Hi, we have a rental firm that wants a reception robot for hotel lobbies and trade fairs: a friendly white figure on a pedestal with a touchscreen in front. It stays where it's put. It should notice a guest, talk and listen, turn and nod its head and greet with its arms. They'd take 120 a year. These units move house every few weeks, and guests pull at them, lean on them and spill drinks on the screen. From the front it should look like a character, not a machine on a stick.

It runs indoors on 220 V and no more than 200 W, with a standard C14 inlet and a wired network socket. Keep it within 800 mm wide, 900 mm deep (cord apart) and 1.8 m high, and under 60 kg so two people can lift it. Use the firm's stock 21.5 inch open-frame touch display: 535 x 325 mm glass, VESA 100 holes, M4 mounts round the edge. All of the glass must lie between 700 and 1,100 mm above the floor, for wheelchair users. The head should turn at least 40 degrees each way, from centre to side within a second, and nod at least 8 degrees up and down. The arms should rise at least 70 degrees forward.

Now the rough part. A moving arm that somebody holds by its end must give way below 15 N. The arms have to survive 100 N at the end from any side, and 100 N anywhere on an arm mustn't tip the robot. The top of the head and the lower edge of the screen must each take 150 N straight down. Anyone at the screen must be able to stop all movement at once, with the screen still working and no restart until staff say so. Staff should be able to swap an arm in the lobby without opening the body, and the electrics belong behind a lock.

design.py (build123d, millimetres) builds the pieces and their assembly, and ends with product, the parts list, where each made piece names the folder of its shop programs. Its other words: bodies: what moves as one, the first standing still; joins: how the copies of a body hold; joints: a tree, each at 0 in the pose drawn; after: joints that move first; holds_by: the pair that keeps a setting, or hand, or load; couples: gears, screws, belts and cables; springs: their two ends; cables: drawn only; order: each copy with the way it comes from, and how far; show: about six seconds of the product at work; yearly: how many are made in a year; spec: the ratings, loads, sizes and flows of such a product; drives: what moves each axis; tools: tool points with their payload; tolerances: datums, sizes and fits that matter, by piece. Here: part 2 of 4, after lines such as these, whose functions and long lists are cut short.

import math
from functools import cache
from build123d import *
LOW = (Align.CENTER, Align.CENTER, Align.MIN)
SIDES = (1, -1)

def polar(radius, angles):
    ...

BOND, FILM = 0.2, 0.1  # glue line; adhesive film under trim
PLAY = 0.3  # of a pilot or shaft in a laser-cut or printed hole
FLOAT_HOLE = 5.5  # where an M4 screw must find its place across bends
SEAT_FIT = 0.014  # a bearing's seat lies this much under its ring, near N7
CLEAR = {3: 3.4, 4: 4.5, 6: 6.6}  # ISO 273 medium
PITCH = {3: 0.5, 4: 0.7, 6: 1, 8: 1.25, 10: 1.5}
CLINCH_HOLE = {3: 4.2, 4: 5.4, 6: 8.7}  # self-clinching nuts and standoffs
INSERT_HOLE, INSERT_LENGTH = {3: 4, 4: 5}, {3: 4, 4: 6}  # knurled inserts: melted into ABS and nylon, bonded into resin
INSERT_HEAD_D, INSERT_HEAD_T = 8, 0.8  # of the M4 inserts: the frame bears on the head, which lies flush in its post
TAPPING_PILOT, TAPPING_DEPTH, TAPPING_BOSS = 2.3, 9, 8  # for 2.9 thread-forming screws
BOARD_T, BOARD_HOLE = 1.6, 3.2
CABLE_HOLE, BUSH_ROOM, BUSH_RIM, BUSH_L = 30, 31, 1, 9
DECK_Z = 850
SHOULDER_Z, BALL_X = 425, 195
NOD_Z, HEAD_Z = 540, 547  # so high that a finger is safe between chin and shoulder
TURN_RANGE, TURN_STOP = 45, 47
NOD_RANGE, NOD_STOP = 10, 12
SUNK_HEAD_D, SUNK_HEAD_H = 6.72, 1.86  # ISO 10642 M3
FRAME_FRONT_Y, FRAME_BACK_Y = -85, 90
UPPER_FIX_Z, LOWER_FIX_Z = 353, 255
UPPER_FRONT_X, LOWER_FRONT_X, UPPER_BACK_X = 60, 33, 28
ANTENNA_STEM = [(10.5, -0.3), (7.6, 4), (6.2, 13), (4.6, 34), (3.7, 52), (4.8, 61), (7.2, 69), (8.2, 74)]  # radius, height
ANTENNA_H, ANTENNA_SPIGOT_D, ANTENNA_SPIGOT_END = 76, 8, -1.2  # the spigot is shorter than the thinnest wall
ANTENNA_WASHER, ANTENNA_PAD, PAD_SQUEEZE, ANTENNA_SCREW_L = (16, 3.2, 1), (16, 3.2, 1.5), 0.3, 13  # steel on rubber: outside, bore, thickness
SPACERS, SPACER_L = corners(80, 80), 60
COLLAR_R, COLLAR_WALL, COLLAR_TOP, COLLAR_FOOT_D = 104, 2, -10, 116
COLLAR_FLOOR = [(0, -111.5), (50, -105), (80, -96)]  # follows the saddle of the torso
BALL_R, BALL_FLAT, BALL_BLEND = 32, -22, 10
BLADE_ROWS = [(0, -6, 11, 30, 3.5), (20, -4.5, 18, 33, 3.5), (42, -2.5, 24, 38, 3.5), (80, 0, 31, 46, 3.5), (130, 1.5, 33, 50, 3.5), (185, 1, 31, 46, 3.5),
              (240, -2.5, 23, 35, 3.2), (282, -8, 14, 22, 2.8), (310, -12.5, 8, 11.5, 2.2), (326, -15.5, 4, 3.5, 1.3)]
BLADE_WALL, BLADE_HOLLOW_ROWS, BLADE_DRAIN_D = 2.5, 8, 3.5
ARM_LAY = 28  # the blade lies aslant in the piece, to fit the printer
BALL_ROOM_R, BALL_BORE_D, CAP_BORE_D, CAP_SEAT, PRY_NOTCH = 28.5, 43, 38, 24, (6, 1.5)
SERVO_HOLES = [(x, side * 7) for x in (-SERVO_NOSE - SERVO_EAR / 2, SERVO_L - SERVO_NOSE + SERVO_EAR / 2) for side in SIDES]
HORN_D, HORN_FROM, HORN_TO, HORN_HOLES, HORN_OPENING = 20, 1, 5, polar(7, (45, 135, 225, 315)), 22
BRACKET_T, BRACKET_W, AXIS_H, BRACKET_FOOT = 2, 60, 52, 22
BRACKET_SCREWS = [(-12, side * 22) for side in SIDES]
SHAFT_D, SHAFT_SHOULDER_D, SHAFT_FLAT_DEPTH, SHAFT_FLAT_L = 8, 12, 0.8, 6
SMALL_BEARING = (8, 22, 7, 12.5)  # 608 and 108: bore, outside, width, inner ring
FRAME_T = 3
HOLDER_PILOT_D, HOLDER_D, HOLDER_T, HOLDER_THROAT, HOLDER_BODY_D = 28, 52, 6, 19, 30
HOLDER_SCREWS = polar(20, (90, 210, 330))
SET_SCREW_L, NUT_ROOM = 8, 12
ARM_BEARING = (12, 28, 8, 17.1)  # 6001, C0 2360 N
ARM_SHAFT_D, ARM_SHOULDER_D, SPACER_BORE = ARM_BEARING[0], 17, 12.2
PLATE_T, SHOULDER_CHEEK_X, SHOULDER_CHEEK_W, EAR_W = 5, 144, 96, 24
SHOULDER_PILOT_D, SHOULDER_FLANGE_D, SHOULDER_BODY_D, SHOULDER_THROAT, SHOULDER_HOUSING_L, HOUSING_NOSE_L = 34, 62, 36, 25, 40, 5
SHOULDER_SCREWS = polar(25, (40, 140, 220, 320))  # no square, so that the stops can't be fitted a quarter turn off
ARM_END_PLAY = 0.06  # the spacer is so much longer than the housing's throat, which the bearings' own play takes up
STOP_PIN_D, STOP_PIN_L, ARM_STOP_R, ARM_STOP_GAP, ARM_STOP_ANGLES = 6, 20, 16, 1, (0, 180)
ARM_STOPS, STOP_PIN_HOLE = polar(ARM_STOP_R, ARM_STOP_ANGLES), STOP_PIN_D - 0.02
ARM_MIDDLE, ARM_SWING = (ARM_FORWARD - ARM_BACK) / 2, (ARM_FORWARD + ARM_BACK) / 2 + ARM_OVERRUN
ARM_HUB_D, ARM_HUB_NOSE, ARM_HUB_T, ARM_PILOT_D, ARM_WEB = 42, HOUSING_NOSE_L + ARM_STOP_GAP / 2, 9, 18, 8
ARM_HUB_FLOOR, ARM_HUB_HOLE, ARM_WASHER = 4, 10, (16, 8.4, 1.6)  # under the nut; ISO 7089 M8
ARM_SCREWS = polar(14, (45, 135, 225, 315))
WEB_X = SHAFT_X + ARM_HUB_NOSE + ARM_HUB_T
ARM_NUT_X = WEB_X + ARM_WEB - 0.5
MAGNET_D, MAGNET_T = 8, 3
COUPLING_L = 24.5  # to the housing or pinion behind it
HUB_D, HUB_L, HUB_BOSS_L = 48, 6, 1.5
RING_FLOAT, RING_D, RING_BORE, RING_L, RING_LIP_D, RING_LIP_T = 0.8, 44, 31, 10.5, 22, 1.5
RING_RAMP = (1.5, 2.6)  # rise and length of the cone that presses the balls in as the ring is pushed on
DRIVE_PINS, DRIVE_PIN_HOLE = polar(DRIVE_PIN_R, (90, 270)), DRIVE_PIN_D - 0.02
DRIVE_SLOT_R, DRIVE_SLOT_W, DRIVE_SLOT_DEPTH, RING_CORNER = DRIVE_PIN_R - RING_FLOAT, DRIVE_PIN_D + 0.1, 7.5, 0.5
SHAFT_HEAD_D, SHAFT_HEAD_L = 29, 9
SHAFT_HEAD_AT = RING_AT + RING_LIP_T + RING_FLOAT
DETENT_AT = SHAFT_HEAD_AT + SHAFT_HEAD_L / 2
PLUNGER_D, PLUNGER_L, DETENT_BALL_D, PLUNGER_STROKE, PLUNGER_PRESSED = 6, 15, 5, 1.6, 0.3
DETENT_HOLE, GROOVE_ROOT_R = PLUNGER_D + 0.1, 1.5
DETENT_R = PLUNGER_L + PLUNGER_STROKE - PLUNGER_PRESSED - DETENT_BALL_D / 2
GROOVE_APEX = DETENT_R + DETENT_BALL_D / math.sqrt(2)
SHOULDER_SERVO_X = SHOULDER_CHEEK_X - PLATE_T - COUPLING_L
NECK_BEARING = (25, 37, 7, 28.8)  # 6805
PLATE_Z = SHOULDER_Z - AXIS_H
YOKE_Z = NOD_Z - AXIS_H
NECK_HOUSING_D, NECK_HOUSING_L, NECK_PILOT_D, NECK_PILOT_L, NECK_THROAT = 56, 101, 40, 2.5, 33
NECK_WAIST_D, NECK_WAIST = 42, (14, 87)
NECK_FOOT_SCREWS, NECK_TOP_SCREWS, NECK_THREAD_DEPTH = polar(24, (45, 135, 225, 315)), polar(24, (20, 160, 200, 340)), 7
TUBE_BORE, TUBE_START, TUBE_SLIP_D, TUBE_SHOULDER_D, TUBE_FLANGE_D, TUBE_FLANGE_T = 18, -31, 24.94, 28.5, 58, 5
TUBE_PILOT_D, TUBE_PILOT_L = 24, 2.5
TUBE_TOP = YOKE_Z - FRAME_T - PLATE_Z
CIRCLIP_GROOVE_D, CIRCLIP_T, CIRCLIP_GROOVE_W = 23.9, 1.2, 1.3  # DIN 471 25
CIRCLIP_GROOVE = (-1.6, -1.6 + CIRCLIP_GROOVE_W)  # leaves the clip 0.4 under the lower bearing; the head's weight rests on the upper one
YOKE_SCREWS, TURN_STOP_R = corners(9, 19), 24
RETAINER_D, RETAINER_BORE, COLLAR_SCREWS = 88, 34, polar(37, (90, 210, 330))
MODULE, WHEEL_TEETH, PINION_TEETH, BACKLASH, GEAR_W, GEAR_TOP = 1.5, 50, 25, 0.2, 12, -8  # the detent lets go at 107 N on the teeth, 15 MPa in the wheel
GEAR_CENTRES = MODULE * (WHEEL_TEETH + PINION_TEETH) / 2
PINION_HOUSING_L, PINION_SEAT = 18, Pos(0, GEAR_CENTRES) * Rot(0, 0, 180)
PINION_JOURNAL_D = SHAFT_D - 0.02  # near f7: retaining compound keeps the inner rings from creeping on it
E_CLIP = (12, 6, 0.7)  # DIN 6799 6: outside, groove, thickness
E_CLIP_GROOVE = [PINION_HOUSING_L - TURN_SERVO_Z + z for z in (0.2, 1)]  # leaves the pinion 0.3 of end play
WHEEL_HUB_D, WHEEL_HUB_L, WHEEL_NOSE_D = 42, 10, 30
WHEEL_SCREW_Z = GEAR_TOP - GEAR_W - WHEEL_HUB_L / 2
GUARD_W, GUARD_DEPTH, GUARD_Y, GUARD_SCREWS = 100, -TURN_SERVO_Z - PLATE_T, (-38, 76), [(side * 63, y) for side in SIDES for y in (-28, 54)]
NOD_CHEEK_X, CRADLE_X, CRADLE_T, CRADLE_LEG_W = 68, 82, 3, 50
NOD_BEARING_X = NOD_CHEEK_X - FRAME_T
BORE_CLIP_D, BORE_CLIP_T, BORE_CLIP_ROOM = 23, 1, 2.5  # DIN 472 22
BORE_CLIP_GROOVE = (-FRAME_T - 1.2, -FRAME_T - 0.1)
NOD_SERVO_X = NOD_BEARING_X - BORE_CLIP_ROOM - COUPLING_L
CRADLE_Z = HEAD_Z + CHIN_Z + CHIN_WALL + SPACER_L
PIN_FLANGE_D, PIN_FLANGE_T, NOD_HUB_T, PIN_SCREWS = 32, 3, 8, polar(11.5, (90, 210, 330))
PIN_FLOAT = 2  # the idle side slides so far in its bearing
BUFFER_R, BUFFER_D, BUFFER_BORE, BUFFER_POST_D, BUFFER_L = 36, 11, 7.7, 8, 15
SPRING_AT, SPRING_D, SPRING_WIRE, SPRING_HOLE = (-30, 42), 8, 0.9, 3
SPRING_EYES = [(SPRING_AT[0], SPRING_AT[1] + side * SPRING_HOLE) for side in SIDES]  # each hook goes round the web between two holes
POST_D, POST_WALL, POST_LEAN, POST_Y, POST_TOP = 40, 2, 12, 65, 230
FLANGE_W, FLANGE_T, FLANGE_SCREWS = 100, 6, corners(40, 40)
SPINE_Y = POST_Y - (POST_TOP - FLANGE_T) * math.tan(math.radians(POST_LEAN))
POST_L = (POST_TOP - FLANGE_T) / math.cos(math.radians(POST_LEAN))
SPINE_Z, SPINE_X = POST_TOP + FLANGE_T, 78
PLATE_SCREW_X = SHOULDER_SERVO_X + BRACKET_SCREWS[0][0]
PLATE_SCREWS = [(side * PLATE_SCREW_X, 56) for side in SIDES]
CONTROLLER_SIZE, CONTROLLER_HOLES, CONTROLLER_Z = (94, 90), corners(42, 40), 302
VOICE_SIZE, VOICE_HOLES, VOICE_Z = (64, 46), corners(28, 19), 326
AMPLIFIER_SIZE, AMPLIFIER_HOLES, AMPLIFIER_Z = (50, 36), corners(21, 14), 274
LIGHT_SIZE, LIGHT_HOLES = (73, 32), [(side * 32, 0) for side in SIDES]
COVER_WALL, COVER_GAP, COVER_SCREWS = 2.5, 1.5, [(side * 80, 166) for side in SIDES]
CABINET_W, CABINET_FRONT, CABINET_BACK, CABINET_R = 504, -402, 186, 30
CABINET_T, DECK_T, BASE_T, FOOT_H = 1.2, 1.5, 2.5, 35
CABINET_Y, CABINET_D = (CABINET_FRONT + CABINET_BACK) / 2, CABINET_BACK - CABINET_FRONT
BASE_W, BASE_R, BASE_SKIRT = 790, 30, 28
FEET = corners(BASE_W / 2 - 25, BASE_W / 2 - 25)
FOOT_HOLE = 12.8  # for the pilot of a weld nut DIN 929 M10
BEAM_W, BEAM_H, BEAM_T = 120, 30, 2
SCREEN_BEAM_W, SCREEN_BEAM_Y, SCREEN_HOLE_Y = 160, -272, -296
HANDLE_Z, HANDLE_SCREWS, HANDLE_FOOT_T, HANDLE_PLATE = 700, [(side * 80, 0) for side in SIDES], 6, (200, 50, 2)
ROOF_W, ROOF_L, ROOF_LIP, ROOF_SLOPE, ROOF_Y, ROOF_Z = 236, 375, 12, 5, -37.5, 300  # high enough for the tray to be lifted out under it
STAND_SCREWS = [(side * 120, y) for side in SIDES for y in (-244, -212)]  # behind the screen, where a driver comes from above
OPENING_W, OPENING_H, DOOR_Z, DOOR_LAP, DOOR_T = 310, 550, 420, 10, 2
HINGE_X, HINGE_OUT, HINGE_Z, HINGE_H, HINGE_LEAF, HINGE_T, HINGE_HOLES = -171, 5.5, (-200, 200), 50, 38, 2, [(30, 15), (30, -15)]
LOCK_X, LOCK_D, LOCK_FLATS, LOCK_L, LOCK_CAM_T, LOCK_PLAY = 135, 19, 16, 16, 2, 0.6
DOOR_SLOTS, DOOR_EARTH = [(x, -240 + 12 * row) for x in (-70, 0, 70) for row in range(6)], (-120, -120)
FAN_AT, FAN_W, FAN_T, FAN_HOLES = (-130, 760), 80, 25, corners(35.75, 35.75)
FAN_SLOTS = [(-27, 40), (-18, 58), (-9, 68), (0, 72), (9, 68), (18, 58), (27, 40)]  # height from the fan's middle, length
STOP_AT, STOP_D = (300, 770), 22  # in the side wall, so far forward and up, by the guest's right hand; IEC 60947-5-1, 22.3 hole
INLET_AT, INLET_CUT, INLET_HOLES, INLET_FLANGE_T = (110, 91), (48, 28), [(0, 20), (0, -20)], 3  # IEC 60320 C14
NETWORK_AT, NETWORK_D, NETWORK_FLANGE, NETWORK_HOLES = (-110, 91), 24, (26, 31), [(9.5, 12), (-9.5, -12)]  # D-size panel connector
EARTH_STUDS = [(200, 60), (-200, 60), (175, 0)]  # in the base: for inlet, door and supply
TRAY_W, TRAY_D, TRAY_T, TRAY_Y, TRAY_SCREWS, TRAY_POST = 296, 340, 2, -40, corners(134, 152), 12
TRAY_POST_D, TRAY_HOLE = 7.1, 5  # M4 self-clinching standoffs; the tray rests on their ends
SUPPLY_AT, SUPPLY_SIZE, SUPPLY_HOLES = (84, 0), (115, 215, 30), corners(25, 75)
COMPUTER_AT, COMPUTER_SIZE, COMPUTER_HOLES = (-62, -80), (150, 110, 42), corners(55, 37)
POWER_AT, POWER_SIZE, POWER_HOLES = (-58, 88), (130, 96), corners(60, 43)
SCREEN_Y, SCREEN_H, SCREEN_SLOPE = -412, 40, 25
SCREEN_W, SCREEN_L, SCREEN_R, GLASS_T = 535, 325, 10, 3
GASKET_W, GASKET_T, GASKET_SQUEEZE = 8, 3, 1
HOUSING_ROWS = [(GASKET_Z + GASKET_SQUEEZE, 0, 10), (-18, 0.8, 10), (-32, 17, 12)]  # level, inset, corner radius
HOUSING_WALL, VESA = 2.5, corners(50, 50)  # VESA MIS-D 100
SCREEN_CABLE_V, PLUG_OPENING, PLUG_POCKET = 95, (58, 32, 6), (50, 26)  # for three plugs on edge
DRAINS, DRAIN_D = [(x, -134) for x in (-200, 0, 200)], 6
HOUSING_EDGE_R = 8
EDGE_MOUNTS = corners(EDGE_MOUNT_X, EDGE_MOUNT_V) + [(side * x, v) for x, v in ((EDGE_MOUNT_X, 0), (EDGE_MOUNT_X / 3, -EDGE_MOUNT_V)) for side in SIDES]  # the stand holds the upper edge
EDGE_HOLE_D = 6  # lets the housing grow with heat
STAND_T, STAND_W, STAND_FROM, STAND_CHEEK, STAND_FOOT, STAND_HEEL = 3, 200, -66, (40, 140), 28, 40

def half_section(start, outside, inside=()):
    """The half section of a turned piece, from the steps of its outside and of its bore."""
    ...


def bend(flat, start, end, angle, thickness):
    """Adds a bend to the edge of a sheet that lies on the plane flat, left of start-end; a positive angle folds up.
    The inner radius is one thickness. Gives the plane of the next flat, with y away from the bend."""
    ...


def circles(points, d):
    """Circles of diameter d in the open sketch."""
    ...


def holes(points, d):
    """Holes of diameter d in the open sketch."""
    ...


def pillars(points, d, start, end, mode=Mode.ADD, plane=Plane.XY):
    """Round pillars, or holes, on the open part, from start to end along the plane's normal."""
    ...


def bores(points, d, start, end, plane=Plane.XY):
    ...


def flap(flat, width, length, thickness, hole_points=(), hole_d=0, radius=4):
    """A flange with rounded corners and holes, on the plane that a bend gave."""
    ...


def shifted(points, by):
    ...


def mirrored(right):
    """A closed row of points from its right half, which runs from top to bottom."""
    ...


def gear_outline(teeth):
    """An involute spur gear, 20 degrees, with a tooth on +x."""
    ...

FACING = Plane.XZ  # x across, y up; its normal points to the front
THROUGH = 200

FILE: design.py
def make_antenna():
    spigot = ANTENNA_SPIGOT_END
    with BuildPart() as antenna:
        with BuildSketch(Plane.XZ):
            with BuildLine():
                stem = Spline(*ANTENNA_STEM)
                crown = TangentArc(stem @ 1, (ANTENNA_STEM[-1][0] - 2, ANTENNA_H), tangent=stem % 1)
                Polyline(crown @ 1, (0, ANTENNA_H), (0, spigot), (ANTENNA_SPIGOT_D / 2, spigot), (ANTENNA_SPIGOT_D / 2, 0), stem @ 0)
            make_face()
        revolve()
        bores([(0, 0)], TAPPING_PILOT, spigot, spigot + ANTENNA_SCREW_L - 1)
    return antenna.part


def collar_body(inset):
    (_, middle), *flank = [(x, z + inset) for x, z in COLLAR_FLOOR]
    with BuildPart() as bowl:
        Sphere(COLLAR_R - inset, rotation=(0, 0, 90))
        pillars([(0, 0)], COLLAR_FOOT_D - 2 * inset, -2 * COLLAR_R, 0)
    with BuildPart() as body:
        with BuildSketch(Plane.XZ):
            with BuildLine():
                saddle = Spline(*[(-x, z) for x, z in flank[::-1]], (0, middle), *flank)
                Polyline(saddle @ 1, (2 * COLLAR_R, flank[-1][1]), (2 * COLLAR_R, COLLAR_TOP), (-2 * COLLAR_R, COLLAR_TOP), (-2 * COLLAR_R, flank[-1][1]), saddle @ 0)
            make_face()
        extrude(amount=2 * COLLAR_R, both=True)
        add(bowl.part, mode=Mode.INTERSECT)
    return body.part


def make_neck_collar():
    """A bowl about the point where the head's two axes cross, so that the chin keeps its distance from it. Its round foot reaches down to the torso."""
    top = PLATE_Z + NECK_HOUSING_L - NOD_Z
    with BuildPart() as room:
        add(collar_body(COLLAR_WALL))
        bores(COLLAR_SCREWS, TAPPING_BOSS + 1, -2 * COLLAR_R, top)
    with BuildPart() as collar:
        add(collar_body(0))
        add(room.part, mode=Mode.SUBTRACT)
        bores([(0, 0)], NECK_HOUSING_D + 2, -2 * COLLAR_R, 0)
        bores(COLLAR_SCREWS, INSERT_HOLE[3] + BOND, top - 2 * INSERT_LENGTH[3], top)
    return collar.part


# ================================================================ arm

def blade_section(down, out, thickness, half_breadth, edge_r, inset=0.0):
    """A lens with rounded edges, across the blade."""
    way = Vector(*polar(1, [ARM_LAY])[0])
    half_t, half_b, r = thickness / 2 - inset, half_breadth - inset, edge_r - inset
    flank_r = ((half_b - r) ** 2 + half_t ** 2 - r ** 2) / (2 * (half_t - r))
    lean = math.asin((half_b - r) / (flank_r - r))
    x, y = half_b - r + r * math.sin(lean), r * math.cos(lean)
    with BuildSketch(Plane(way * down + Vector(0, 0, out), x_dir=Vector(0, 0, 1).cross(way), z_dir=way)) as section:
        with BuildLine():
            for s in SIDES:
                ThreePointArc((s * x, s * y), (0, s * half_t), (-s * x, s * y))
                ThreePointArc((-s * x, s * y), (-s * half_b, 0), (-s * x, -s * y))
        make_face()
    return section.sketch


def make_arm():
    """Ball and hollow blade in one, about the shoulder axis z. The blade is symmetric, so it serves on both sides."""
    web, hub = WEB_X - BALL_X, Plane.XY.rotated((0, 0, ARM_LAY + 90))
    drain = BLADE_ROWS[BLADE_HOLLOW_ROWS - 1]
    with BuildPart() as ball_room:
        Sphere(BALL_ROOM_R, rotation=(0, 0, 180))
        with Locations((0, 0, web + ARM_WEB)):
            Cylinder(BALL_R, CAP_SEAT - 4 - web - ARM_WEB, align=LOW, mode=Mode.INTERSECT)
    with BuildPart() as blade_room:
        loft([blade_section(*row, BLADE_WALL) for row in BLADE_ROWS[1:BLADE_HOLLOW_ROWS]])
        Cylinder(BALL_R - BLADE_WALL, 2 * BALL_R, rotation=(0, 0, 180), mode=Mode.SUBTRACT)
    with BuildPart() as arm:
        Sphere(BALL_R, rotation=(0, 0, 180 + ARM_LAY))
        loft([blade_section(*row) for row in BLADE_ROWS])
        fillet(arm.faces().filter_by(GeomType.SPHERE).edges().filter_by(GeomType.BSPLINE), BALL_BLEND)
        split(bisect_by=Plane.XY.offset(BALL_FLAT))
        split(bisect_by=Plane.XY.offset(CAP_SEAT), keep=Keep.BOTTOM)
        add([blade_room.part, ball_room.part], mode=Mode.SUBTRACT)
        bores([(0, BLADE_ROWS[1][1])], BLADE_DRAIN_D, 0, BALL_R, Plane.YZ.rotated((0, 0, ARM_LAY)))
        bores(polar(drain[0] - 6, [ARM_LAY]), BLADE_DRAIN_D, drain[1] - drain[2], drain[1])
        bores([(0, 0)], BALL_BORE_D, BALL_FLAT, web)  # the web between these bores is screwed to the hub
        bores([(0, 0)], CAP_BORE_D, web + ARM_WEB, BALL_R)
        bores([(0, 0)], ARM_PILOT_D + PLAY, web, web + ARM_WEB)
        bores(ARM_SCREWS, CLEAR[4], web, web + ARM_WEB, hub)
        bores(ARM_STOPS, STOP_PIN_D + PLAY, web, web + ARM_WEB, hub)
        with Locations(Location(hub) * Pos(0, -BALL_R / 2, CAP_SEAT)):  # underneath, to prise the cap off
            Box(PRY_NOTCH[0], BALL_R, 2 * PRY_NOTCH[1], mode=Mode.SUBTRACT)
    return arm.part


def make_ball_cap():
    """Closes the ball over the arm's screws; a magnet holds it on the shaft's end"""
    shaft_end = ARM_NUT_X + NUT_ROOM - BALL_X
    with BuildPart() as cap:
        Sphere(BALL_R)
        split(bisect_by=Plane.XY.offset(CAP_SEAT))
        pillars([(0, 0)], CAP_BORE_D - 0.4, CAP_SEAT - 4, CAP_SEAT)
        bores([(0, 0)], CAP_BORE_D - 4, CAP_SEAT - 4, CAP_SEAT + 1)
        pillars([(0, 0)], MAGNET_D + 4, shaft_end, CAP_SEAT + 1)
        bores([(0, 0)], MAGNET_D + BOND, shaft_end, shaft_end + MAGNET_T)
    return cap.part


# ================================================================ turned pieces of the joints
# Steps of each outside and bore: (diameter, z where it ends).

SEAT_D, SEAT_W = SMALL_BEARING[1] - SEAT_FIT, SMALL_BEARING[2]
NECK_SEAT_D, NECK_SEAT_W = NECK_BEARING[1] - SEAT_FIT, NECK_BEARING[2]
NECK_HOUSING = (-NECK_PILOT_L, [(NECK_PILOT_D - PLAY, 0), (NECK_HOUSING_D, NECK_HOUSING_L)],
                [(NECK_SEAT_D, NECK_SEAT_W), (NECK_THROAT, NECK_HOUSING_L - NECK_SEAT_W), (NECK_SEAT_D, NECK_HOUSING_L)])
NECK_TUBE = (TUBE_START, [(TUBE_SLIP_D, sum(CIRCLIP_GROOVE) / 2), (NECK_BEARING[0], NECK_HOUSING_L), (TUBE_SHOULDER_D, TUBE_TOP - TUBE_FLANGE_T), (TUBE_FLANGE_D, TUBE_TOP), (TUBE_PILOT_D - PLAY, TUBE_TOP + TUBE_PILOT_L)],
             [(TUBE_BORE, TUBE_TOP + TUBE_PILOT_L)])
NECK_WHEEL = (-GEAR_W - WHEEL_HUB_L, [(WHEEL_HUB_D, -GEAR_W), (MODULE * (WHEEL_TEETH + 2), 0), (WHEEL_NOSE_D, CIRCLIP_GROOVE[0] - GEAR_TOP)], [(NECK_BEARING[0], CIRCLIP_GROOVE[0] - GEAR_TOP)])
PINION_HOUSING = (-PLATE_T, [(HOLDER_PILOT_D - PLAY, 0), (HOLDER_D, HOLDER_T), (HOLDER_BODY_D, PINION_HOUSING_L)],
                  [(SEAT_D, SEAT_W - PLATE_T), (HOLDER_THROAT, PINION_HOUSING_L - SEAT_W), (SEAT_D, PINION_HOUSING_L)])
ARM_SEAT_D, ARM_SEAT_W = ARM_BEARING[1] - SEAT_FIT, ARM_BEARING[2]
HOUSING_END, THROAT_FROM, THROAT_TO = SHOULDER_HOUSING_L + HOUSING_NOSE_L, ARM_SEAT_W - PLATE_T, SHOULDER_HOUSING_L - ARM_SEAT_W
SHOULDER_HOUSING = (-PLATE_T, [(SHOULDER_PILOT_D - PLAY, 0), (SHOULDER_FLANGE_D, HOLDER_T), (SHOULDER_BODY_D, HOUSING_END)],
                    [(ARM_SEAT_D, THROAT_FROM), (SHOULDER_THROAT, THROAT_TO - ARM_END_PLAY), (ARM_SEAT_D, SHOULDER_HOUSING_L), (ARM_BEARING[1] + 1.3, HOUSING_END)])
BEARING_SPACER = (0, [(ARM_SHOULDER_D, THROAT_TO - THROAT_FROM)], [(SPACER_BORE, THROAT_TO - THROAT_FROM)])
NOD_HOUSING = (-FRAME_T - BORE_CLIP_ROOM, [(HOLDER_PILOT_D - PLAY, 0), (HOLDER_D, HOLDER_T)], [(SEAT_D, SEAT_W - FRAME_T), (HOLDER_THROAT, HOLDER_T)])
DRIVE_HUB = (0, [(HORN_D, HUB_BOSS_L), (HUB_D, HUB_L)], [(SHAFT_D, HUB_L)])
DETENT_RING = (0, [(RING_D, RING_L)], [(RING_LIP_D, RING_LIP_T), (RING_BORE, RING_L, *RING_RAMP)])
ARM_HUB = (-ARM_HUB_NOSE - ARM_HUB_T, [(ARM_SHOULDER_D, -ARM_HUB_T), (ARM_HUB_D, 0), (ARM_PILOT_D, ARM_NUT_X - WEB_X)],
           [(ARM_SHAFT_D, ARM_NUT_X - ARM_HUB_FLOOR - WEB_X), (ARM_HUB_HOLE, ARM_NUT_X - WEB_X)])
NOD_HUB = (NOD_BEARING_X + SEAT_W - CRADLE_X, [(SHAFT_SHOULDER_D, 0), (PIN_FLANGE_D, NOD_HUB_T)], [(SHAFT_D, NOD_HUB_T)])
NOD_PIN = (NOD_BEARING_X - PIN_FLOAT - CRADLE_X, [(SHAFT_D, NOD_HUB[0] + PIN_FLOAT), (SHAFT_SHOULDER_D, 0), (PIN_FLANGE_D, PIN_FLANGE_T)])
# Each shaft is measured from its servo's face. Its flat: the diameter there, and where its middle lies.
SHAFT_HEAD = (SHAFT_HEAD_D, SHAFT_HEAD_AT + SHAFT_HEAD_L)
ARM_NUT_AT, NOD_NUT_AT = ARM_NUT_X - SHOULDER_SERVO_X, CRADLE_X + NOD_HUB_T - NOD_SERVO_X
SHOULDER_SHAFT = (SHAFT_HEAD_AT, [SHAFT_HEAD, (ARM_SHOULDER_D, COUPLING_L), (ARM_SHAFT_D, ARM_NUT_AT - ARM_HUB_FLOOR - 1), (SHAFT_D, ARM_NUT_AT + NUT_ROOM)])
NOD_SHAFT = (SHAFT_HEAD_AT, [SHAFT_HEAD, (SHAFT_SHOULDER_D, NOD_BEARING_X - NOD_SERVO_X), (SHAFT_D, NOD_NUT_AT + NUT_ROOM)])
NECK_PINION = (SHAFT_HEAD_AT, [(SHAFT_HEAD_D, COUPLING_L), (MODULE * (PINION_TEETH + 2), COUPLING_L + GEAR_W), (SHAFT_SHOULDER_D, GUARD_DEPTH), (PINION_JOURNAL_D, E_CLIP_GROOVE[1] + 2.5)])
SHOULDER_FLAT, NOD_FLAT = (ARM_SHAFT_D, WEB_X - ARM_HUB_T / 2 - SHOULDER_SERVO_X), (SHAFT_D, CRADLE_X + NOD_HUB_T / 2 - NOD_SERVO_X)


def set_screw_top(shaft_d):
    return shaft_d / 2 - SHAFT_FLAT_DEPTH + SET_SCREW_L


def groove(d, start, end):
    """Cuts a square groove down to diameter d in the open part."""
    add(Solid.make_cylinder(60, end - start, Plane.XY.offset(start)) - Solid.make_cylinder(d / 2, end - start, Plane.XY.offset(start)), mode=Mode.SUBTRACT)


def make_neck_housing():
    with BuildPart() as housing:
        revolve(half_section(*NECK_HOUSING))
        groove(NECK_WAIST_D, *NECK_WAIST)
        bores(NECK_FOOT_SCREWS, 3, -NECK_PILOT_L, NECK_THREAD_DEPTH)
        bores(NECK_TOP_SCREWS, 3, NECK_HOUSING_L - NECK_THREAD_DEPTH, NECK_HOUSING_L)
        bores(NECK_FOOT_SCREWS, 3 - PITCH[3], 0, NECK_THREAD_DEPTH + 2)
        bores(NECK_TOP_SCREWS, 3 - PITCH[3], NECK_HOUSING_L - NECK_THREAD_DEPTH - 2, NECK_HOUSING_L)
    return housing.part


def make_neck_tube():
    with BuildPart() as tube:
        revolve(half_section(*NECK_TUBE))
        groove(CIRCLIP_GROOVE_D, *CIRCLIP_GROOVE)
        bores(YOKE_SCREWS, 3, TUBE_TOP - TUBE_FLANGE_T, TUBE_TOP)
        bores([(0, -TURN_STOP_R)], STOP_PIN_HOLE, TUBE_TOP - TUBE_FLANGE_T, TUBE_TOP)
        bores([(0, WHEEL_SCREW_Z)], 3, -WHEEL_HUB_D, WHEEL_HUB_D, Plane.YZ)
    return tube.part


def gear_blank(section, teeth, top=0.0):
    with BuildPart() as gear:
        revolve(half_section(*section))
        with BuildSketch(Plane.XY.offset(top)):
            Circle(MODULE * teeth)
            add(gear_outline(teeth), mode=Mode.SUBTRACT)
        extrude(amount=-GEAR_W, mode=Mode.SUBTRACT)
    return gear.part


def make_neck_wheel():
    with BuildPart() as wheel:
        add(gear_blank(NECK_WHEEL, WHEEL_TEETH))
        bores([(0, WHEEL_SCREW_Z - GEAR_TOP)], CLEAR[3], -WHEEL_HUB_D, WHEEL_HUB_D, Plane.YZ)
    return wheel.part


def plunger_hole():
    bores([(0, DETENT_AT)], DETENT_HOLE, -SHAFT_HEAD_D, SHAFT_HEAD_D, Plane.YZ)


def make_neck_pinion():
    """Cut on its shaft, between the detent's head and the journal."""
    with BuildPart() as pinion:
        add(gear_blank(NECK_PINION, PINION_TEETH, COUPLING_L + GEAR_W))
        plunger_hole()
        groove(E_CLIP[1], *E_CLIP_GROOVE)
    return pinion.part


def make_pinion_housing():
    with BuildPart() as housing:
        revolve(half_section(*PINION_HOUSING))
        bores(HOLDER_SCREWS, CLEAR[4], 0, HOLDER_T)
    return housing.part


def make_shoulder_housing():
    """The ends of two opposed gaps in its nose stop the pins of the arm's hub, so that the stop's force is a couple and passes the bearings by."""
    with BuildPart() as housing:
        revolve(half_section(*SHOULDER_HOUSING))
        bores(SHOULDER_SCREWS, CLEAR[4], 0, HOLDER_T)
        with BuildSketch(Plane.XY.offset(SHOULDER_HOUSING_L + ARM_STOP_GAP / 2)):
            for middle in ARM_STOP_ANGLES:
                arc_slot(ARM_STOP_R, middle, ARM_SWING, STOP_PIN_D, Mode.ADD)
        extrude(amount=HOUSING_NOSE_L, mode=Mode.SUBTRACT)
    return housing.part


def make_bearing_spacer():
    """Takes the nut's force from one inner ring of a shoulder to the other, past the balls."""
    with BuildPart() as spacer:
        revolve(half_section(*BEARING_SPACER))
    return spacer.part


def make_nod_housing():
    """Holds its bearing between a shoulder and a circlip."""
    with BuildPart() as housing:
        revolve(half_section(*NOD_HOUSING))
        bores([(0, 0)], BORE_CLIP_D, *BORE_CLIP_GROOVE)
        bores(HOLDER_SCREWS, CLEAR[4], 0, HOLDER_T)
    return housing.part


def make_drive_hub():
    """Sits on a servo's horn; its two pins turn the detent ring."""
    with BuildPart() as hub:
        revolve(half_section(*DRIVE_HUB))
        bores(HORN_HOLES, CLEAR[3], 0, HUB_L)
        bores(DRIVE_PINS, DRIVE_PIN_HOLE, 0, HUB_L)
    return hub.part


def make_detent_ring():
    """Its lip is caught between the drive hub and the shaft's head. Grooves and balls are greased."""
    with BuildPart() as grooves:
        with BuildSketch(Plane.XY.offset(RING_LIP_T)) as vees:
            Polygon((GROOVE_APEX, 0), (DETENT_R, GROOVE_APEX - DETENT_R), (DETENT_R, DETENT_R - GROOVE_APEX), align=None)
            fillet(vees.vertices().sort_by(Axis.X)[-1], GROOVE_ROOT_R)
            mirror(about=Plane.YZ)
        extrude(amount=RING_L)
        fillet(grooves.edges().group_by(Axis.Z)[0], RING_CORNER)
    with BuildPart() as slots:
        with BuildSketch():
            with PolarLocations(DRIVE_SLOT_R + RING_D / 2, 2, start_angle=90):
                SlotCenterToCenter(RING_D, DRIVE_SLOT_W)
        extrude(amount=DRIVE_SLOT_DEPTH)
        fillet(slots.edges().group_by(Axis.Z)[-1], RING_CORNER)
    with BuildPart() as ring_part:
        revolve(half_section(*DETENT_RING))
        add([grooves.part, slots.part], mode=Mode.SUBTRACT)
    return ring_part.part


def detent_shaft(section, d, flat):
    """The set screw is run in to the flat, and keeps the shaft from turning in its hub. The nut, at 6 N m, then clamps hub and inner rings against the shoulder, and the set screw is tightened."""
    with BuildPart() as shaft:
        revolve(half_section(*section))
        plunger_hole()
        with Locations((0, SHAFT_FLAT_DEPTH - d / 2, flat)):
            Box(d, d, SHAFT_FLAT_L, align=(Align.CENTER, Align.MAX, Align.CENTER), mode=Mode.SUBTRACT)
    return shaft.part


def make_shoulder_shaft():
    return detent_shaft(SHOULDER_SHAFT, *SHOULDER_FLAT)


def make_nod_shaft():
    return detent_shaft(NOD_SHAFT, *NOD_FLAT)


def set_screw_hole(shaft_d, z):
    bores([(0, z)], 4, 0, THROUGH, FACING)
    bores([(0, z)], CLEAR[4], set_screw_top(shaft_d), THROUGH, FACING)


def make_arm_hub():
    """Its two pins drive the arm on one side, and meet the housing's stops on the other."""
    with BuildPart() as hub:
        revolve(half_section(*ARM_HUB))
        bores(ARM_SCREWS, 4, -ARM_HUB_T, 0)
        bores(ARM_STOPS, STOP_PIN_HOLE, -ARM_HUB_T, 0)
        set_screw_hole(ARM_SHAFT_D, -ARM_HUB_T / 2)
    return hub.part


def make_nod_hub():
    with BuildPart() as hub:
        revolve(half_section(*NOD_HUB))
        bores(PIN_SCREWS, CLEAR[3], 0, NOD_HUB_T)
        set_screw_hole(SHAFT_D, NOD_HUB_T / 2)
    return hub.part


def make_nod_pin():
    """Carries the cradle's idle side."""
    with BuildPart() as pin:
        revolve(half_section(*NOD_PIN))
        bores(PIN_SCREWS, CLEAR[3], 0, PIN_FLANGE_T)
    return pin.part


def make_balance_spring():
    with BuildPart() as spring:
        Cylinder(SPRING_D / 2, CRADLE_Z - YOKE_Z, align=LOW)
        Hole(SPRING_D / 2 - SPRING_WIRE)
    return spring.part

# ================================================================ sheet pieces of the figure

def arc_slot(radius, middle, swing, width, mode=Mode.SUBTRACT):
    """Cuts a slot that lets a pin swing so many degrees each way from middle."""
    SlotArc(Edge.make_circle(radius, start_angle=middle - swing, end_angle=middle + swing), width, mode=mode)


def make_post():
    with BuildPart() as post:
        add(ring(POST_D, POST_D - 2 * POST_WALL, POST_L + 2 * POST_D, -POST_D))
        for z, keep in ((0, Keep.TOP), (POST_L, Keep.BOTTOM)):
            split(bisect_by=Plane(Location((0, 0, z), (-POST_LEAN, 0, 0))), keep=keep)
    return post.part


def make_post_flange():
    with BuildPart() as flange:
        with BuildSketch():
            RectangleRounded(FLANGE_W, FLANGE_W, 10)
            holes(FLANGE_SCREWS, CLEAR[6])
            holes([(0, 0)], BUSH_ROOM)
        extrude(amount=FLANGE_T)
    return flange.part


BOARD_POSTS = {1: shifted(CONTROLLER_HOLES, (0, CONTROLLER_Z)), -1: shifted(VOICE_HOLES, (0, VOICE_Z)) + shifted(AMPLIFIER_HOLES, (0, AMPLIFIER_Z))}
PLATE_FIXINGS = PLATE_SCREWS + [(side * PLATE_SCREW_X, y) for side in SIDES for _, y in BRACKET_SCREWS]


def make_spine():
    """A hat section from the post's flange up to the shoulder plate; its webs carry the boards."""
    t, half = FRAME_T, FLANGE_W / 2
    x, front, back = SPINE_X - 2 * t, FRAME_FRONT_Y - SPINE_Y + 2 * t, FRAME_BACK_Y - SPINE_Y - 2 * t
    front_x, back_x, height = LOWER_FRONT_X + 10, 16, PLATE_Z - PLATE_T - SPINE_Z
    with BuildPart() as spine:
        with BuildSketch():
            Polygon(*mirrored([(back_x, back), (back_x, half + 8), (back_x + 8, half), (x, half), (x, -half), (x - 8, -half), (front_x, -half - 21), (front_x, front)])[::-1], align=None)
            holes(FLANGE_SCREWS, CLEAR[6])
            holes([(0, 0)], CABLE_HOLE)
        extrude(amount=t)
        rise = LOWER_FIX_Z - SPINE_Z - 2 * t
        flap(bend(Plane.XY, (-front_x, front), (front_x, front), 90, t), 2 * front_x, rise + 9, t, [(side * LOWER_FRONT_X, rise) for side in SIDES], FLOAT_HOLE)
        flap(bend(Plane.XY, (back_x, back), (-back_x, back), 90, t), 2 * back_x, rise + 9, t, [(0, rise)], CLINCH_HOLE[4])
        for side in SIDES:
            web = bend(Plane.XY, (side * x, -side * half), (side * x, side * half), 90, t)
            with BuildSketch(web):
                Rectangle(FLANGE_W, height - 4 * t, align=(Align.CENTER, Align.MIN))
                holes([(y, z - SPINE_Z - 2 * t) for y, z in BOARD_POSTS[side]], CLINCH_HOLE[3])
            extrude(amount=t)
            top = bend(web, (half, height - 4 * t), (-half, height - 4 * t), -90, t)
            reach = PLATE_SCREW_X - SPINE_X - t
            flap(top, FLANGE_W, reach + 10, t, [(side * (SPINE_Y - y), reach) for px, y in PLATE_FIXINGS if px > 0], CLINCH_HOLE[4])
    return spine.part


def nod_cheek(flat):
    """An upright flange with a round top, which takes a bearing housing and a buffer."""
    axis = AXIS_H - FRAME_T
    with BuildSketch(flat) as outline:
        Rectangle(BRACKET_W, axis, align=(Align.CENTER, Align.MIN))
        circles([(0, axis)], BRACKET_W)
        holes([(0, axis)], HOLDER_PILOT_D)
        holes(shifted([*HOLDER_SCREWS, (0, -BUFFER_R)], (0, axis)), CLINCH_HOLE[4])
    extrude(outline.sketch, FRAME_T)


# What is drilled in the shoulder plate after bending: the face, the points on it, and the thread or clearance.
PLATE_TOP, EAR_Z = Pos(0, 0, PLATE_T), UPPER_FIX_Z - PLATE_Z + PLATE_T
PLATE_DRILLING = [
    (Plane(PLATE_TOP), NECK_FOOT_SCREWS, CLEAR[3]),
    (Plane(PLATE_TOP), PLATE_FIXINGS, CLEAR[4]),
    (Plane(PLATE_TOP), GUARD_SCREWS, 3),
    (Plane(PLATE_TOP * PINION_SEAT), HOLDER_SCREWS, 4),
    (Plane.XZ.offset(-FRAME_FRONT_Y), [(side * UPPER_FRONT_X, EAR_Z) for side in SIDES], CLEAR[4]),
    (Plane.ZX.offset(FRAME_BACK_Y), [(EAR_Z, side * UPPER_BACK_X) for side in SIDES], 4),
    *((Plane((side * SHOULDER_CHEEK_X, 0, PLATE_T + AXIS_H), x_dir=(0, *polar(side, [-ARM_MIDDLE])[0]), z_dir=(side, 0, 0)), SHOULDER_SCREWS, 4) for side in SIDES),
]


def bent_shoulder_plate():
    t, half, ear = PLATE_T, SHOULDER_CHEEK_W / 2, EAR_W / 2
    x, front, back = SHOULDER_CHEEK_X - 2 * t, FRAME_FRONT_Y + 2 * t, FRAME_BACK_Y - 2 * t
    with BuildPart() as plate:
        with BuildSketch():
            Polygon(*mirrored([(UPPER_BACK_X - ear, back), (UPPER_BACK_X + ear, back), (UPPER_BACK_X + ear, back - 6), (50, 67), (115, 67), (125, half), (x, half), (x, -half), (125, -half),
                               (UPPER_FRONT_X + ear, front + 8), (UPPER_FRONT_X + ear, front), (UPPER_FRONT_X - ear, front), (UPPER_FRONT_X - ear, front + 15), (36, -half)])[::-1], align=None)
            holes([(0, 0)], NECK_PILOT_D)
            holes([(0, GEAR_CENTRES)], HOLDER_PILOT_D)
        extrude(amount=t)
        for side in SIDES:
            for middle, y, way in ((side * UPPER_FRONT_X, front, 1), (side * UPPER_BACK_X, back, -1)):
                flap(bend(Plane.XY, (middle - way * ear, y), (middle + way * ear, y), -90, t), EAR_W, 9 - t - EAR_Z, t)
            flap(bend(Plane.XY, (side * x, -side * half), (side * x, side * half), 90, t), SHOULDER_CHEEK_W, AXIS_H - t + SHOULDER_FLANGE_D / 2, t,
                 [(0, AXIS_H - t)], SHOULDER_PILOT_D, SHOULDER_FLANGE_D / 2)
    return plate.part


def make_shoulder_plate():
    """Carries the neck and both shoulders; its four ears take the upper screws of both shells."""
    with BuildPart() as plate:
        add(bent_shoulder_plate())
        for face, points, d in PLATE_DRILLING:
            bores(points, d, -PLATE_T, 0, face)
    return plate.part


def make_servo_bracket():
    """Its origin lies under the servo's face."""
    t, half = BRACKET_T, BRACKET_W / 2
    axis = AXIS_H - 2 * t
    with BuildPart() as bracket:
        with BuildSketch() as foot:
            with Locations((-t, 0)):
                Rectangle(BRACKET_FOOT - t, BRACKET_W, align=(Align.MAX, Align.CENTER))
            fillet(foot.vertices().group_by(Axis.X)[0], 4)
            holes(BRACKET_SCREWS, CLEAR[4])
        extrude(amount=t)
        with BuildSketch(bend(Plane.XY, (-t, -half), (-t, half), 90, t)):
            Polygon(*mirrored([(13, axis + 21), (18, axis + 14), (half, 14), (half, 0)])[::-1], align=None)
            holes([(0, axis)], HORN_OPENING)
            holes([(y, axis - x) for x, y in SERVO_HOLES], CLINCH_HOLE[3])
        extrude(amount=t)
    return bracket.part


def make_gear_guard():
    """Keeps the neck's cables out of the gears, and carries the turn's servo under the pinion."""
    t, x, (front, back) = BRACKET_T, GUARD_W / 2, GUARD_Y
    length, middle = back - front, (front + back) / 2
    with BuildPart() as guard:
        with BuildSketch():
            with Locations((0, middle)):
                Rectangle(GUARD_W - 2 * t, length)
            holes([(0, 0)], TUBE_BORE + 6)
            holes([(0, GEAR_CENTRES)], HORN_OPENING)
            holes(shifted(SERVO_HOLES, (0, GEAR_CENTRES)), CLINCH_HOLE[3])
        extrude(amount=t)
        for side in SIDES:
            wall = bend(Plane.XY, (side * (x - t), middle - side * length / 2), (side * (x - t), middle + side * length / 2), 90, t)
            with BuildSketch(wall):
                Rectangle(length, GUARD_DEPTH - 4 * t, align=(Align.CENTER, Align.MIN))
            extrude(amount=t)
            reach = GUARD_SCREWS[0][0] - x - 2 * t
            flap(bend(wall, (length / 2, GUARD_DEPTH - 4 * t), (-length / 2, GUARD_DEPTH - 4 * t), -90, t), length, reach + 7, t, [(side * (middle - y), reach) for _, y in GUARD_SCREWS[:2]], CLEAR[3])
    return guard.part


def make_neck_retainer():
    """Holds the upper bearing down, carries the collar, and stops the turn at the ends of its slot."""
    with BuildPart() as retainer:
        with BuildSketch():
            Circle(RETAINER_D / 2)
            holes([(0, 0)], RETAINER_BORE)
            holes(NECK_TOP_SCREWS + COLLAR_SCREWS, CLEAR[3])
            arc_slot(TURN_STOP_R, 270, TURN_STOP - 1, STOP_PIN_D + 1)
        extrude(amount=FRAME_T)
    return retainer.part


def make_nod_yoke():
    t, half = FRAME_T, BRACKET_W / 2
    x = NOD_CHEEK_X - 2 * t
    with BuildPart() as yoke:
        with BuildSketch():
            Rectangle(2 * x, BRACKET_W)
            with Locations((SPRING_AT[0], SPRING_AT[1] - 5)):
                SlotOverall(30, 14, rotation=90)
            holes([(0, 0)], TUBE_PILOT_D)
            holes(YOKE_SCREWS, CLEAR[3])
            holes(shifted(BRACKET_SCREWS, (NOD_SERVO_X, 0)), CLINCH_HOLE[4])
            holes(SPRING_EYES, SPRING_HOLE)
        extrude(amount=t)
        for side in SIDES:
            nod_cheek(bend(Plane.XY, (side * x, -side * half), (side * x, side * half), 90, t))
    return yoke.part


def make_head_cradle():
    """Hangs on the nod's hub and pin; the chin pan hangs from its four arms."""
    t, half = CRADLE_T, CRADLE_LEG_W / 2
    x, axis = CRADLE_X - 2 * t, CRADLE_Z - t - NOD_Z
    with BuildPart() as cradle:
        with BuildSketch():
            Rectangle(2 * x, CRADLE_LEG_W)
            Rectangle(120, 104)
            for angle in (45, -45):
                SlotCenterToCenter(2 * math.hypot(*SPACERS[0]), 20, rotation=angle)
            RectangleRounded(84, 64, 8, mode=Mode.SUBTRACT)
            holes(SPACERS, CLEAR[3])
            holes(SPRING_EYES, SPRING_HOLE)
        extrude(amount=t)
        for side in SIDES:
            with BuildSketch(bend(Plane.XY, (side * x, -side * half), (side * x, side * half), -90, t)) as leg:
                Rectangle(CRADLE_LEG_W, axis + BUFFER_R + BUFFER_D, align=(Align.CENTER, Align.MIN))
                fillet(leg.vertices().group_by(Axis.Y)[-1], 14)
                holes([(0, axis)], SHAFT_SHOULDER_D + PLAY)
                holes([(px, axis - py) for px, py in PIN_SCREWS], CLINCH_HOLE[3])
                with Locations((0, axis)):
                    arc_slot(BUFFER_R, 90, NOD_STOP - 1, BUFFER_D + 1.2)
            extrude(amount=t)
    return cradle.part


def bare_board(size, hole_points):
    with BuildPart() as board:
        with BuildSketch():
            Rectangle(*size)
            holes(hole_points, BOARD_HOLE)
        extrude(amount=BOARD_T)
    return board.part


def make_light_board():
    return bare_board(LIGHT_SIZE, LIGHT_HOLES)


def make_controller_board():
    return bare_board(CONTROLLER_SIZE, CONTROLLER_HOLES)


def make_power_board():
    return bare_board(POWER_SIZE, POWER_HOLES)


# ================================================================ pedestal and screen

REAR = Plane((0, CABINET_BACK, 0), x_dir=(1, 0, 0), z_dir=(0, -1, 0))  # the back wall's outer face; its normal points inward
SIDE_WALL = Plane((CABINET_W / 2, 0, 0), x_dir=(0, -1, 0), z_dir=(-1, 0, 0))
HINGE_AXIS = (HINGE_X, CABINET_BACK + HINGE_OUT, DOOR_Z)
FIXED_LEAF_SCREWS = [(HINGE_X - x, DOOR_Z + z + dz) for z in HINGE_Z for x, dz in HINGE_HOLES]
DOOR_LEAF_SCREWS = [(HINGE_X + x, z + dz) for z in HINGE_Z for x, dz in HINGE_HOLES]
INLET_SCREWS, NETWORK_SCREWS = shifted(INLET_HOLES, INLET_AT), shifted(NETWORK_HOLES, NETWORK_AT)


def cabinet_plan(inset=0.0):
    with BuildSketch() as plan:
        with Locations((0, CABINET_Y)):
            RectangleRounded(CABINET_W - 2 * inset, CABINET_D - 2 * inset, CABINET_R - inset)
    return plan.sketch


def make_cabinet():
    """One sheet, rolled at its four corners and welded down the middle of the back."""
    bottom, top = FOOT_H + BASE_T, DECK_Z - DECK_T
    with BuildPart() as cabinet:
        with BuildSketch(Plane.XY.offset(bottom)):
            add(cabinet_plan())
            add(cabinet_plan(CABINET_T), mode=Mode.SUBTRACT)
        extrude(amount=top - bottom)
        with BuildSketch(REAR):
            Rectangle(0.2, 2 * DECK_Z)
            with Locations((0, DOOR_Z)):
                RectangleRounded(OPENING_W, OPENING_H, 10)
            for rise, length in FAN_SLOTS:
                with Locations((FAN_AT[0], FAN_AT[1] + rise)):
                    SlotOverall(length, 4)
            with Locations(INLET_AT):
                RectangleRounded(*INLET_CUT, 2)
            circles(shifted(FAN_HOLES, FAN_AT), CLEAR[4])
            circles([NETWORK_AT], NETWORK_D)
            circles(NETWORK_SCREWS, BOARD_HOLE)
            circles(INLET_SCREWS, CLINCH_HOLE[3])
            circles(FIXED_LEAF_SCREWS, CLINCH_HOLE[4])
        extrude(amount=CABINET_T, mode=Mode.SUBTRACT)
        bores([STOP_AT], STOP_D + 0.3, 0, CABINET_T, SIDE_WALL)
        bores([(CABINET_Y + y, HANDLE_Z) for y, _ in HANDLE_SCREWS], CLEAR[6], -CABINET_W, CABINET_W, Plane.YZ)
    return cabinet.part


def make_deck():
    """Welded to the cabinet all round, and ground flush."""
    with BuildPart() as deck:
        with BuildSketch():
            add(cabinet_plan())
            holes(shifted(FLANGE_SCREWS, (0, POST_Y)), CLEAR[6])
            holes(STAND_SCREWS, CLEAR[6])
            holes([(0, POST_Y), (0, SCREEN_HOLE_Y)], BUSH_ROOM)
            holes(COVER_SCREWS, CLINCH_HOLE[4])
        extrude(amount=DECK_T)
    return deck.part


def channel(width, nuts, cable_hole):
    """Lies under the deck from wall to wall"""
    t, x, y = BEAM_T, CABINET_W / 2 - CABINET_T - 0.1, width / 2 - 2 * BEAM_T
    with BuildPart() as beam:
        with BuildSketch():
            Rectangle(2 * x, 2 * y)
            holes(nuts, CLINCH_HOLE[6])
            holes([cable_hole], CABLE_HOLE)
        extrude(amount=t)
        for side in SIDES:
            flap(bend(Plane.XY, (side * x, side * y), (-side * x, side * y), -90, t), 2 * x, BEAM_H - 2 * t, t)
    return beam.part


def make_deck_beam():
    return channel(BEAM_W, FLANGE_SCREWS, (0, 0))


def make_screen_beam():
    return channel(SCREEN_BEAM_W, shifted(STAND_SCREWS, (0, -SCREEN_BEAM_Y)), (0, SCREEN_HOLE_Y - SCREEN_BEAM_Y))


def make_handle_plate():
    """Welded inside the cabinet's wall, it spreads the pull of a handle"""
    width, height, thickness = HANDLE_PLATE
    with BuildPart() as plate:
        with BuildSketch():
            RectangleRounded(width, height, 10)
            holes(HANDLE_SCREWS, CLINCH_HOLE[6])
        extrude(amount=thickness)
    return plate.part


def make_drip_roof():
    """Welded aslant to the cabinet's wall over the mains supply; it sheds in front of the tray"""
    t, x, y = CABINET_T, ROOF_W / 2 - 2 * CABINET_T, ROOF_L / 2
    with BuildPart() as roof:
        with BuildSketch():
            Rectangle(2 * x, 2 * y)
        extrude(amount=t)
        for side in SIDES:
            flap(bend(Plane.XY, (side * x, -side * y), (side * x, side * y), 90, t), 2 * y, ROOF_LIP, t)
    return roof.part


def make_base_plate():
    """A plinth whose four skirts stiffen it and hide the feet"""
    t, half = BASE_T, BASE_W / 2 - 2 * BASE_T
    edge = half - BASE_R
    with BuildPart() as base:
        with BuildSketch():
            RectangleRounded(2 * half, 2 * half, BASE_R)
            holes(FEET, FOOT_HOLE)
            holes(shifted(TRAY_SCREWS, (0, TRAY_Y - CABINET_Y)), TRAY_POST_D)
            holes(shifted(EARTH_STUDS, (0, -CABINET_Y)), 4)
        extrude(amount=t)
        for angle in (0, 90, 180, 270):
            flap(bend(Plane.XY.rotated((0, 0, angle)), (half, -edge), (half, edge), -90, t), 2 * edge, BASE_SKIRT - 2 * t, t, radius=12)
    return base.part


def make_rear_door():
    with BuildPart() as door:
        with BuildSketch() as lock_hole:
            with Locations((LOCK_X, 0)):
                Circle(LOCK_D / 2 + 0.15)
                Rectangle(LOCK_FLATS + 0.3, 2 * LOCK_D, mode=Mode.INTERSECT)
        with BuildSketch() as outline:
            RectangleRounded(OPENING_W + 2 * DOOR_LAP, OPENING_H + 2 * DOOR_LAP, 12)
            add(lock_hole.sketch, mode=Mode.SUBTRACT)
            with Locations(*DOOR_SLOTS):
                SlotOverall(60, 4, mode=Mode.SUBTRACT)
            holes(DOOR_LEAF_SCREWS, CLINCH_HOLE[4])
            holes([DOOR_EARTH], 4)
        extrude(outline.sketch, DOOR_T)
    return door.part


def make_tray():
    """Carries supply, computer and power board, and comes out by the door"""
    t, x, y = TRAY_T, TRAY_W / 2, TRAY_D / 2 - 2 * TRAY_T
    with BuildPart() as tray:
        with BuildSketch():
            Rectangle(TRAY_W, 2 * y)
            holes(TRAY_SCREWS, TRAY_HOLE)
            holes(shifted(SUPPLY_HOLES, SUPPLY_AT) + shifted(COMPUTER_HOLES, COMPUTER_AT), CLEAR[4])
            holes(shifted(POWER_HOLES, POWER_AT), CLINCH_HOLE[3])
        extrude(amount=t)
        for side in SIDES:
            flap(bend(Plane.XY, (side * x, side * y), (-side * x, side * y), 90, t), TRAY_W, 12, t)
    return tray.part


SCREEN = Location((0, SCREEN_Y, SCREEN_H), (SCREEN_SLOPE, 0, 0))  # from the deck
HOUSING_BACK = HOUSING_ROWS[-1][0]


def plug_opening():
    with BuildSketch() as opening:
        with Locations((0, SCREEN_CABLE_V)):
            RectangleRounded(*PLUG_OPENING)
    return opening.sketch


def make_screen_stand():
    """A wedge between the deck and the display's VESA holes, about the screen's own axes"""
    t, x, (start, end) = STAND_T, STAND_W / 2, STAND_CHEEK
    top, slope = Plane.XY.offset(HOUSING_BACK - t), math.radians(SCREEN_SLOPE)
    drop = lambda v: (SCREEN_H - 2 * t + v * math.sin(slope)) / math.cos(slope) + HOUSING_BACK - 2 * t
    with BuildPart() as stand:
        with BuildSketch(top):
            Polygon(*mirrored([(x, end), (x, start - 6), (VESA[0][0] + 14, 0), (VESA[0][0] + 14, STAND_FROM)])[::-1], align=None)
            holes(VESA, CLEAR[4])
            add(plug_opening(), mode=Mode.SUBTRACT)
        extrude(amount=t)
        for side in SIDES:
            wall = bend(top, (side * x, (start, end)[side < 0]), (side * x, (end, start)[side < 0]), -90, t)
            half = (end - start) / 2
            edge = [(side * ((start + end) / 2 - v), drop(v)) for v in (start, end + STAND_HEEL)[::side]]
            with BuildSketch(wall):
                Polygon((-half, 0), (half, 0), *edge, align=None)
            extrude(amount=t)
            flap(bend(wall, *edge, 90, t), math.dist(*edge), STAND_FOOT, t)
        bores(STAND_SCREWS, CLEAR[6], 0, t, Plane(SCREEN.inverse()))
    return stand.part


def housing_body(inset, rows=HOUSING_ROWS):
    with BuildPart() as body:
        for (level, narrower, radius), (rise, draw) in zip(rows[::-1], ((1, 0.4), (0.4, 1), (0, 1), (0, 1))):
            with BuildSketch(Plane.XY.offset(level + rise * inset)):
                narrower += draw * inset
                RectangleRounded(SCREEN_W - 2 * narrower, SCREEN_L - 2 * narrower, radius - draw * inset)
        loft(ruled=True)
        fillet(body.edges().group_by(Axis.Z)[0], HOUSING_EDGE_R - inset)
    return body.part


def make_screen_housing():
    with BuildPart() as housing:
        add(housing_body(0))
        add(housing_body(HOUSING_WALL), mode=Mode.SUBTRACT)
        bores(VESA, CLEAR[4], HOUSING_BACK, 0)
        bores(EDGE_MOUNTS, EDGE_HOLE_D, HOUSING_BACK, 0)
        bores(DRAINS, DRAIN_D, HOUSING_BACK, 0)
        extrude(plug_opening(), HOUSING_BACK, mode=Mode.SUBTRACT)
    return housing.part


def make_screen_gasket():
    """Soft closed-cell foam, stuck under the display's steel flange. The edge screws and the VESA screws squeeze it on the housing's rim, so no bond is under load"""
    with BuildPart() as gasket:
        with BuildSketch():
            RectangleRounded(SCREEN_W, SCREEN_L, SCREEN_R)
            RectangleRounded(SCREEN_W - 2 * GASKET_W, SCREEN_L - 2 * GASKET_W, SCREEN_R - GASKET_W, mode=Mode.SUBTRACT)
        extrude(amount=GASKET_T)
    return gasket.part


# ================================================================ standard parts

HEX_KEY = {3: 2, 4: 2.5, 6: 4}
BUTTON_HEAD = {3: (5.7, 1.65), 4: (7.6, 2.2), 6: (10.5, 3.3)}
FLANGE_NUT = {4: (7, 10, 4.5), 6: (10, 14.2, 6)}  # flats, flange, height
FOOT_NUT, FOOT_STUD = (17, 8, 12.5, 1.15), 25  # DIN 929 M10: flats, height, pilot and its length
LOCK_NUT = {3: (5.5, 2.4, 4), 8: (13, 6.8, 9.2)}  # ISO 10511: flats, height of the hexagon and of the whole
CLINCH_BODY = {3: (6.3, 1.5), 4: (7.9, 2), 6: (11, 4)}


def ring(outside, bore, length, start=0.0):
    with BuildPart() as part:
        with BuildSketch(Plane.XY.offset(start)):
            Circle(outside / 2)
            Circle(bore / 2, mode=Mode.SUBTRACT)
        extrude(amount=length)
    return part.part


def hexagon(across_flats, start, end, mode=Mode.ADD):
    with BuildSketch(Plane.XY.offset(start)) as outline:
        RegularPolygon(across_flats / 2, 6, major_radius=False)
    extrude(outline.sketch, end - start, mode=mode)


def block(size, at, mode=Mode.ADD):
    """A box on the open part that stands on the point at."""
    with Locations(at):
        Box(*size, align=LOW, mode=mode)


@cache
def button_screw(d, length):
    head, height = BUTTON_HEAD[d]
    with BuildPart() as screw:
        with BuildSketch(Plane.XZ):
            with BuildLine():
                side = Polyline((0.22 * head, height), (0, height), (0, -length), (0.39 * d, -length), (d / 2, 0.12 * d - length), (d / 2, 0), (head / 2, 0), (head / 2, 0.15 * height))
                RadiusArc(side @ 1, side @ 0, -0.6 * head)
            make_face()
        revolve()
        hexagon(HEX_KEY[d], 0.4 * height, height, Mode.SUBTRACT)
    return screw.part


@cache
def tapping_screw(length):
    with BuildPart() as screw:
        with BuildSketch(Plane.XZ):
            Polygon((0, -length), (0.3, -length), (1.45, 2.3 - length), (1.45, 0), (2.75, 0), (2.75, 1.4), (1.8, 2.4), (0, 2.4), align=None)
        revolve()
        for size in ((3, 0.7, 1.3), (0.7, 3, 1.3)):
            block(size, (0, 0, 1.1), Mode.SUBTRACT)
    return screw.part


def set_screw(length):
    with BuildPart() as screw:
        revolve(half_section(-length, [(4, 0)]))
        hexagon(2, -2, 0, Mode.SUBTRACT)
    return screw.part


@cache
def sunk_screw(length):
    with BuildPart() as screw:
        with BuildSketch(Plane.XZ):
            Polygon((0, -length), (1.2, -length), (1.5, 0.3 - length), (1.5, -SUNK_HEAD_H), (SUNK_HEAD_D / 2, 0), (0, 0), align=None)
        revolve()
        hexagon(HEX_KEY[3], -1.3, 0, Mode.SUBTRACT)
    return screw.part


def flanged_screw(length):
    with BuildPart() as screw:
        add(button_screw(4, length))
        pillars([(0, 0)], 9.4, 0, 0.8)
    return screw.part


@cache
def lock_nut(d):
    flats, hexagon_h, height = LOCK_NUT[d]
    with BuildPart() as part:
        hexagon(flats, 0, hexagon_h)
        pillars([(0, 0)], 0.92 * flats, hexagon_h, height)
        Hole(d / 2)
    return part.part


def spring_plunger():
    """Its ball is captive behind the body's rolled rim, and is drawn pressed in as it sits."""
    with BuildPart() as plunger:
        revolve(half_section(0, [(PLUNGER_D, PLUNGER_L)]))
        with Locations((0, 0, DETENT_R)):
            Sphere(DETENT_BALL_D / 2)
    return plunger.part


@cache
def flange_nut(d):
    flats, flange, height = FLANGE_NUT[d]
    with BuildPart() as part:
        pillars([(0, 0)], flange, 0, 1)
        hexagon(flats, 1, height)
        Hole(d / 2)
    return part.part


def weld_nut():
    flats, height, pilot, length = FOOT_NUT
    with BuildPart() as part:
        hexagon(flats, 0, height)
        pillars([(0, 0)], pilot, -length, 0)
        Hole(5)
    return part.part


@cache
def clinch_nut(d):
    with BuildPart() as part:
        add(ring(CLINCH_BODY[d][0], d, CLINCH_BODY[d][1]))
        add(ring(CLINCH_HOLE[d], d, 0.9, -0.9))
    return part.part


def insert(d):
    return ring(INSERT_HOLE[d], d, INSERT_LENGTH[d], -INSERT_LENGTH[d])


@cache
def headed_insert():
    with BuildPart() as part:
        add(insert(4))
        add(ring(INSERT_HEAD_D, 4, INSERT_HEAD_T, -INSERT_HEAD_T))
    return part.part


def rod(d, length):
    with BuildPart() as part:
        revolve(half_section(0, [(d, length)]))
    return part.part


def bearing_ring(size, outer):
    bore, outside, width, inner = size
    with BuildPart() as part:
        add(ring(outside, inner + 0.3, width) if outer else ring(inner, bore, width))
        chamfer(part.edges().filter_by(GeomType.CIRCLE).group_by(Edge.radius)[-1 if outer else 0], 0.3)
    return part.part
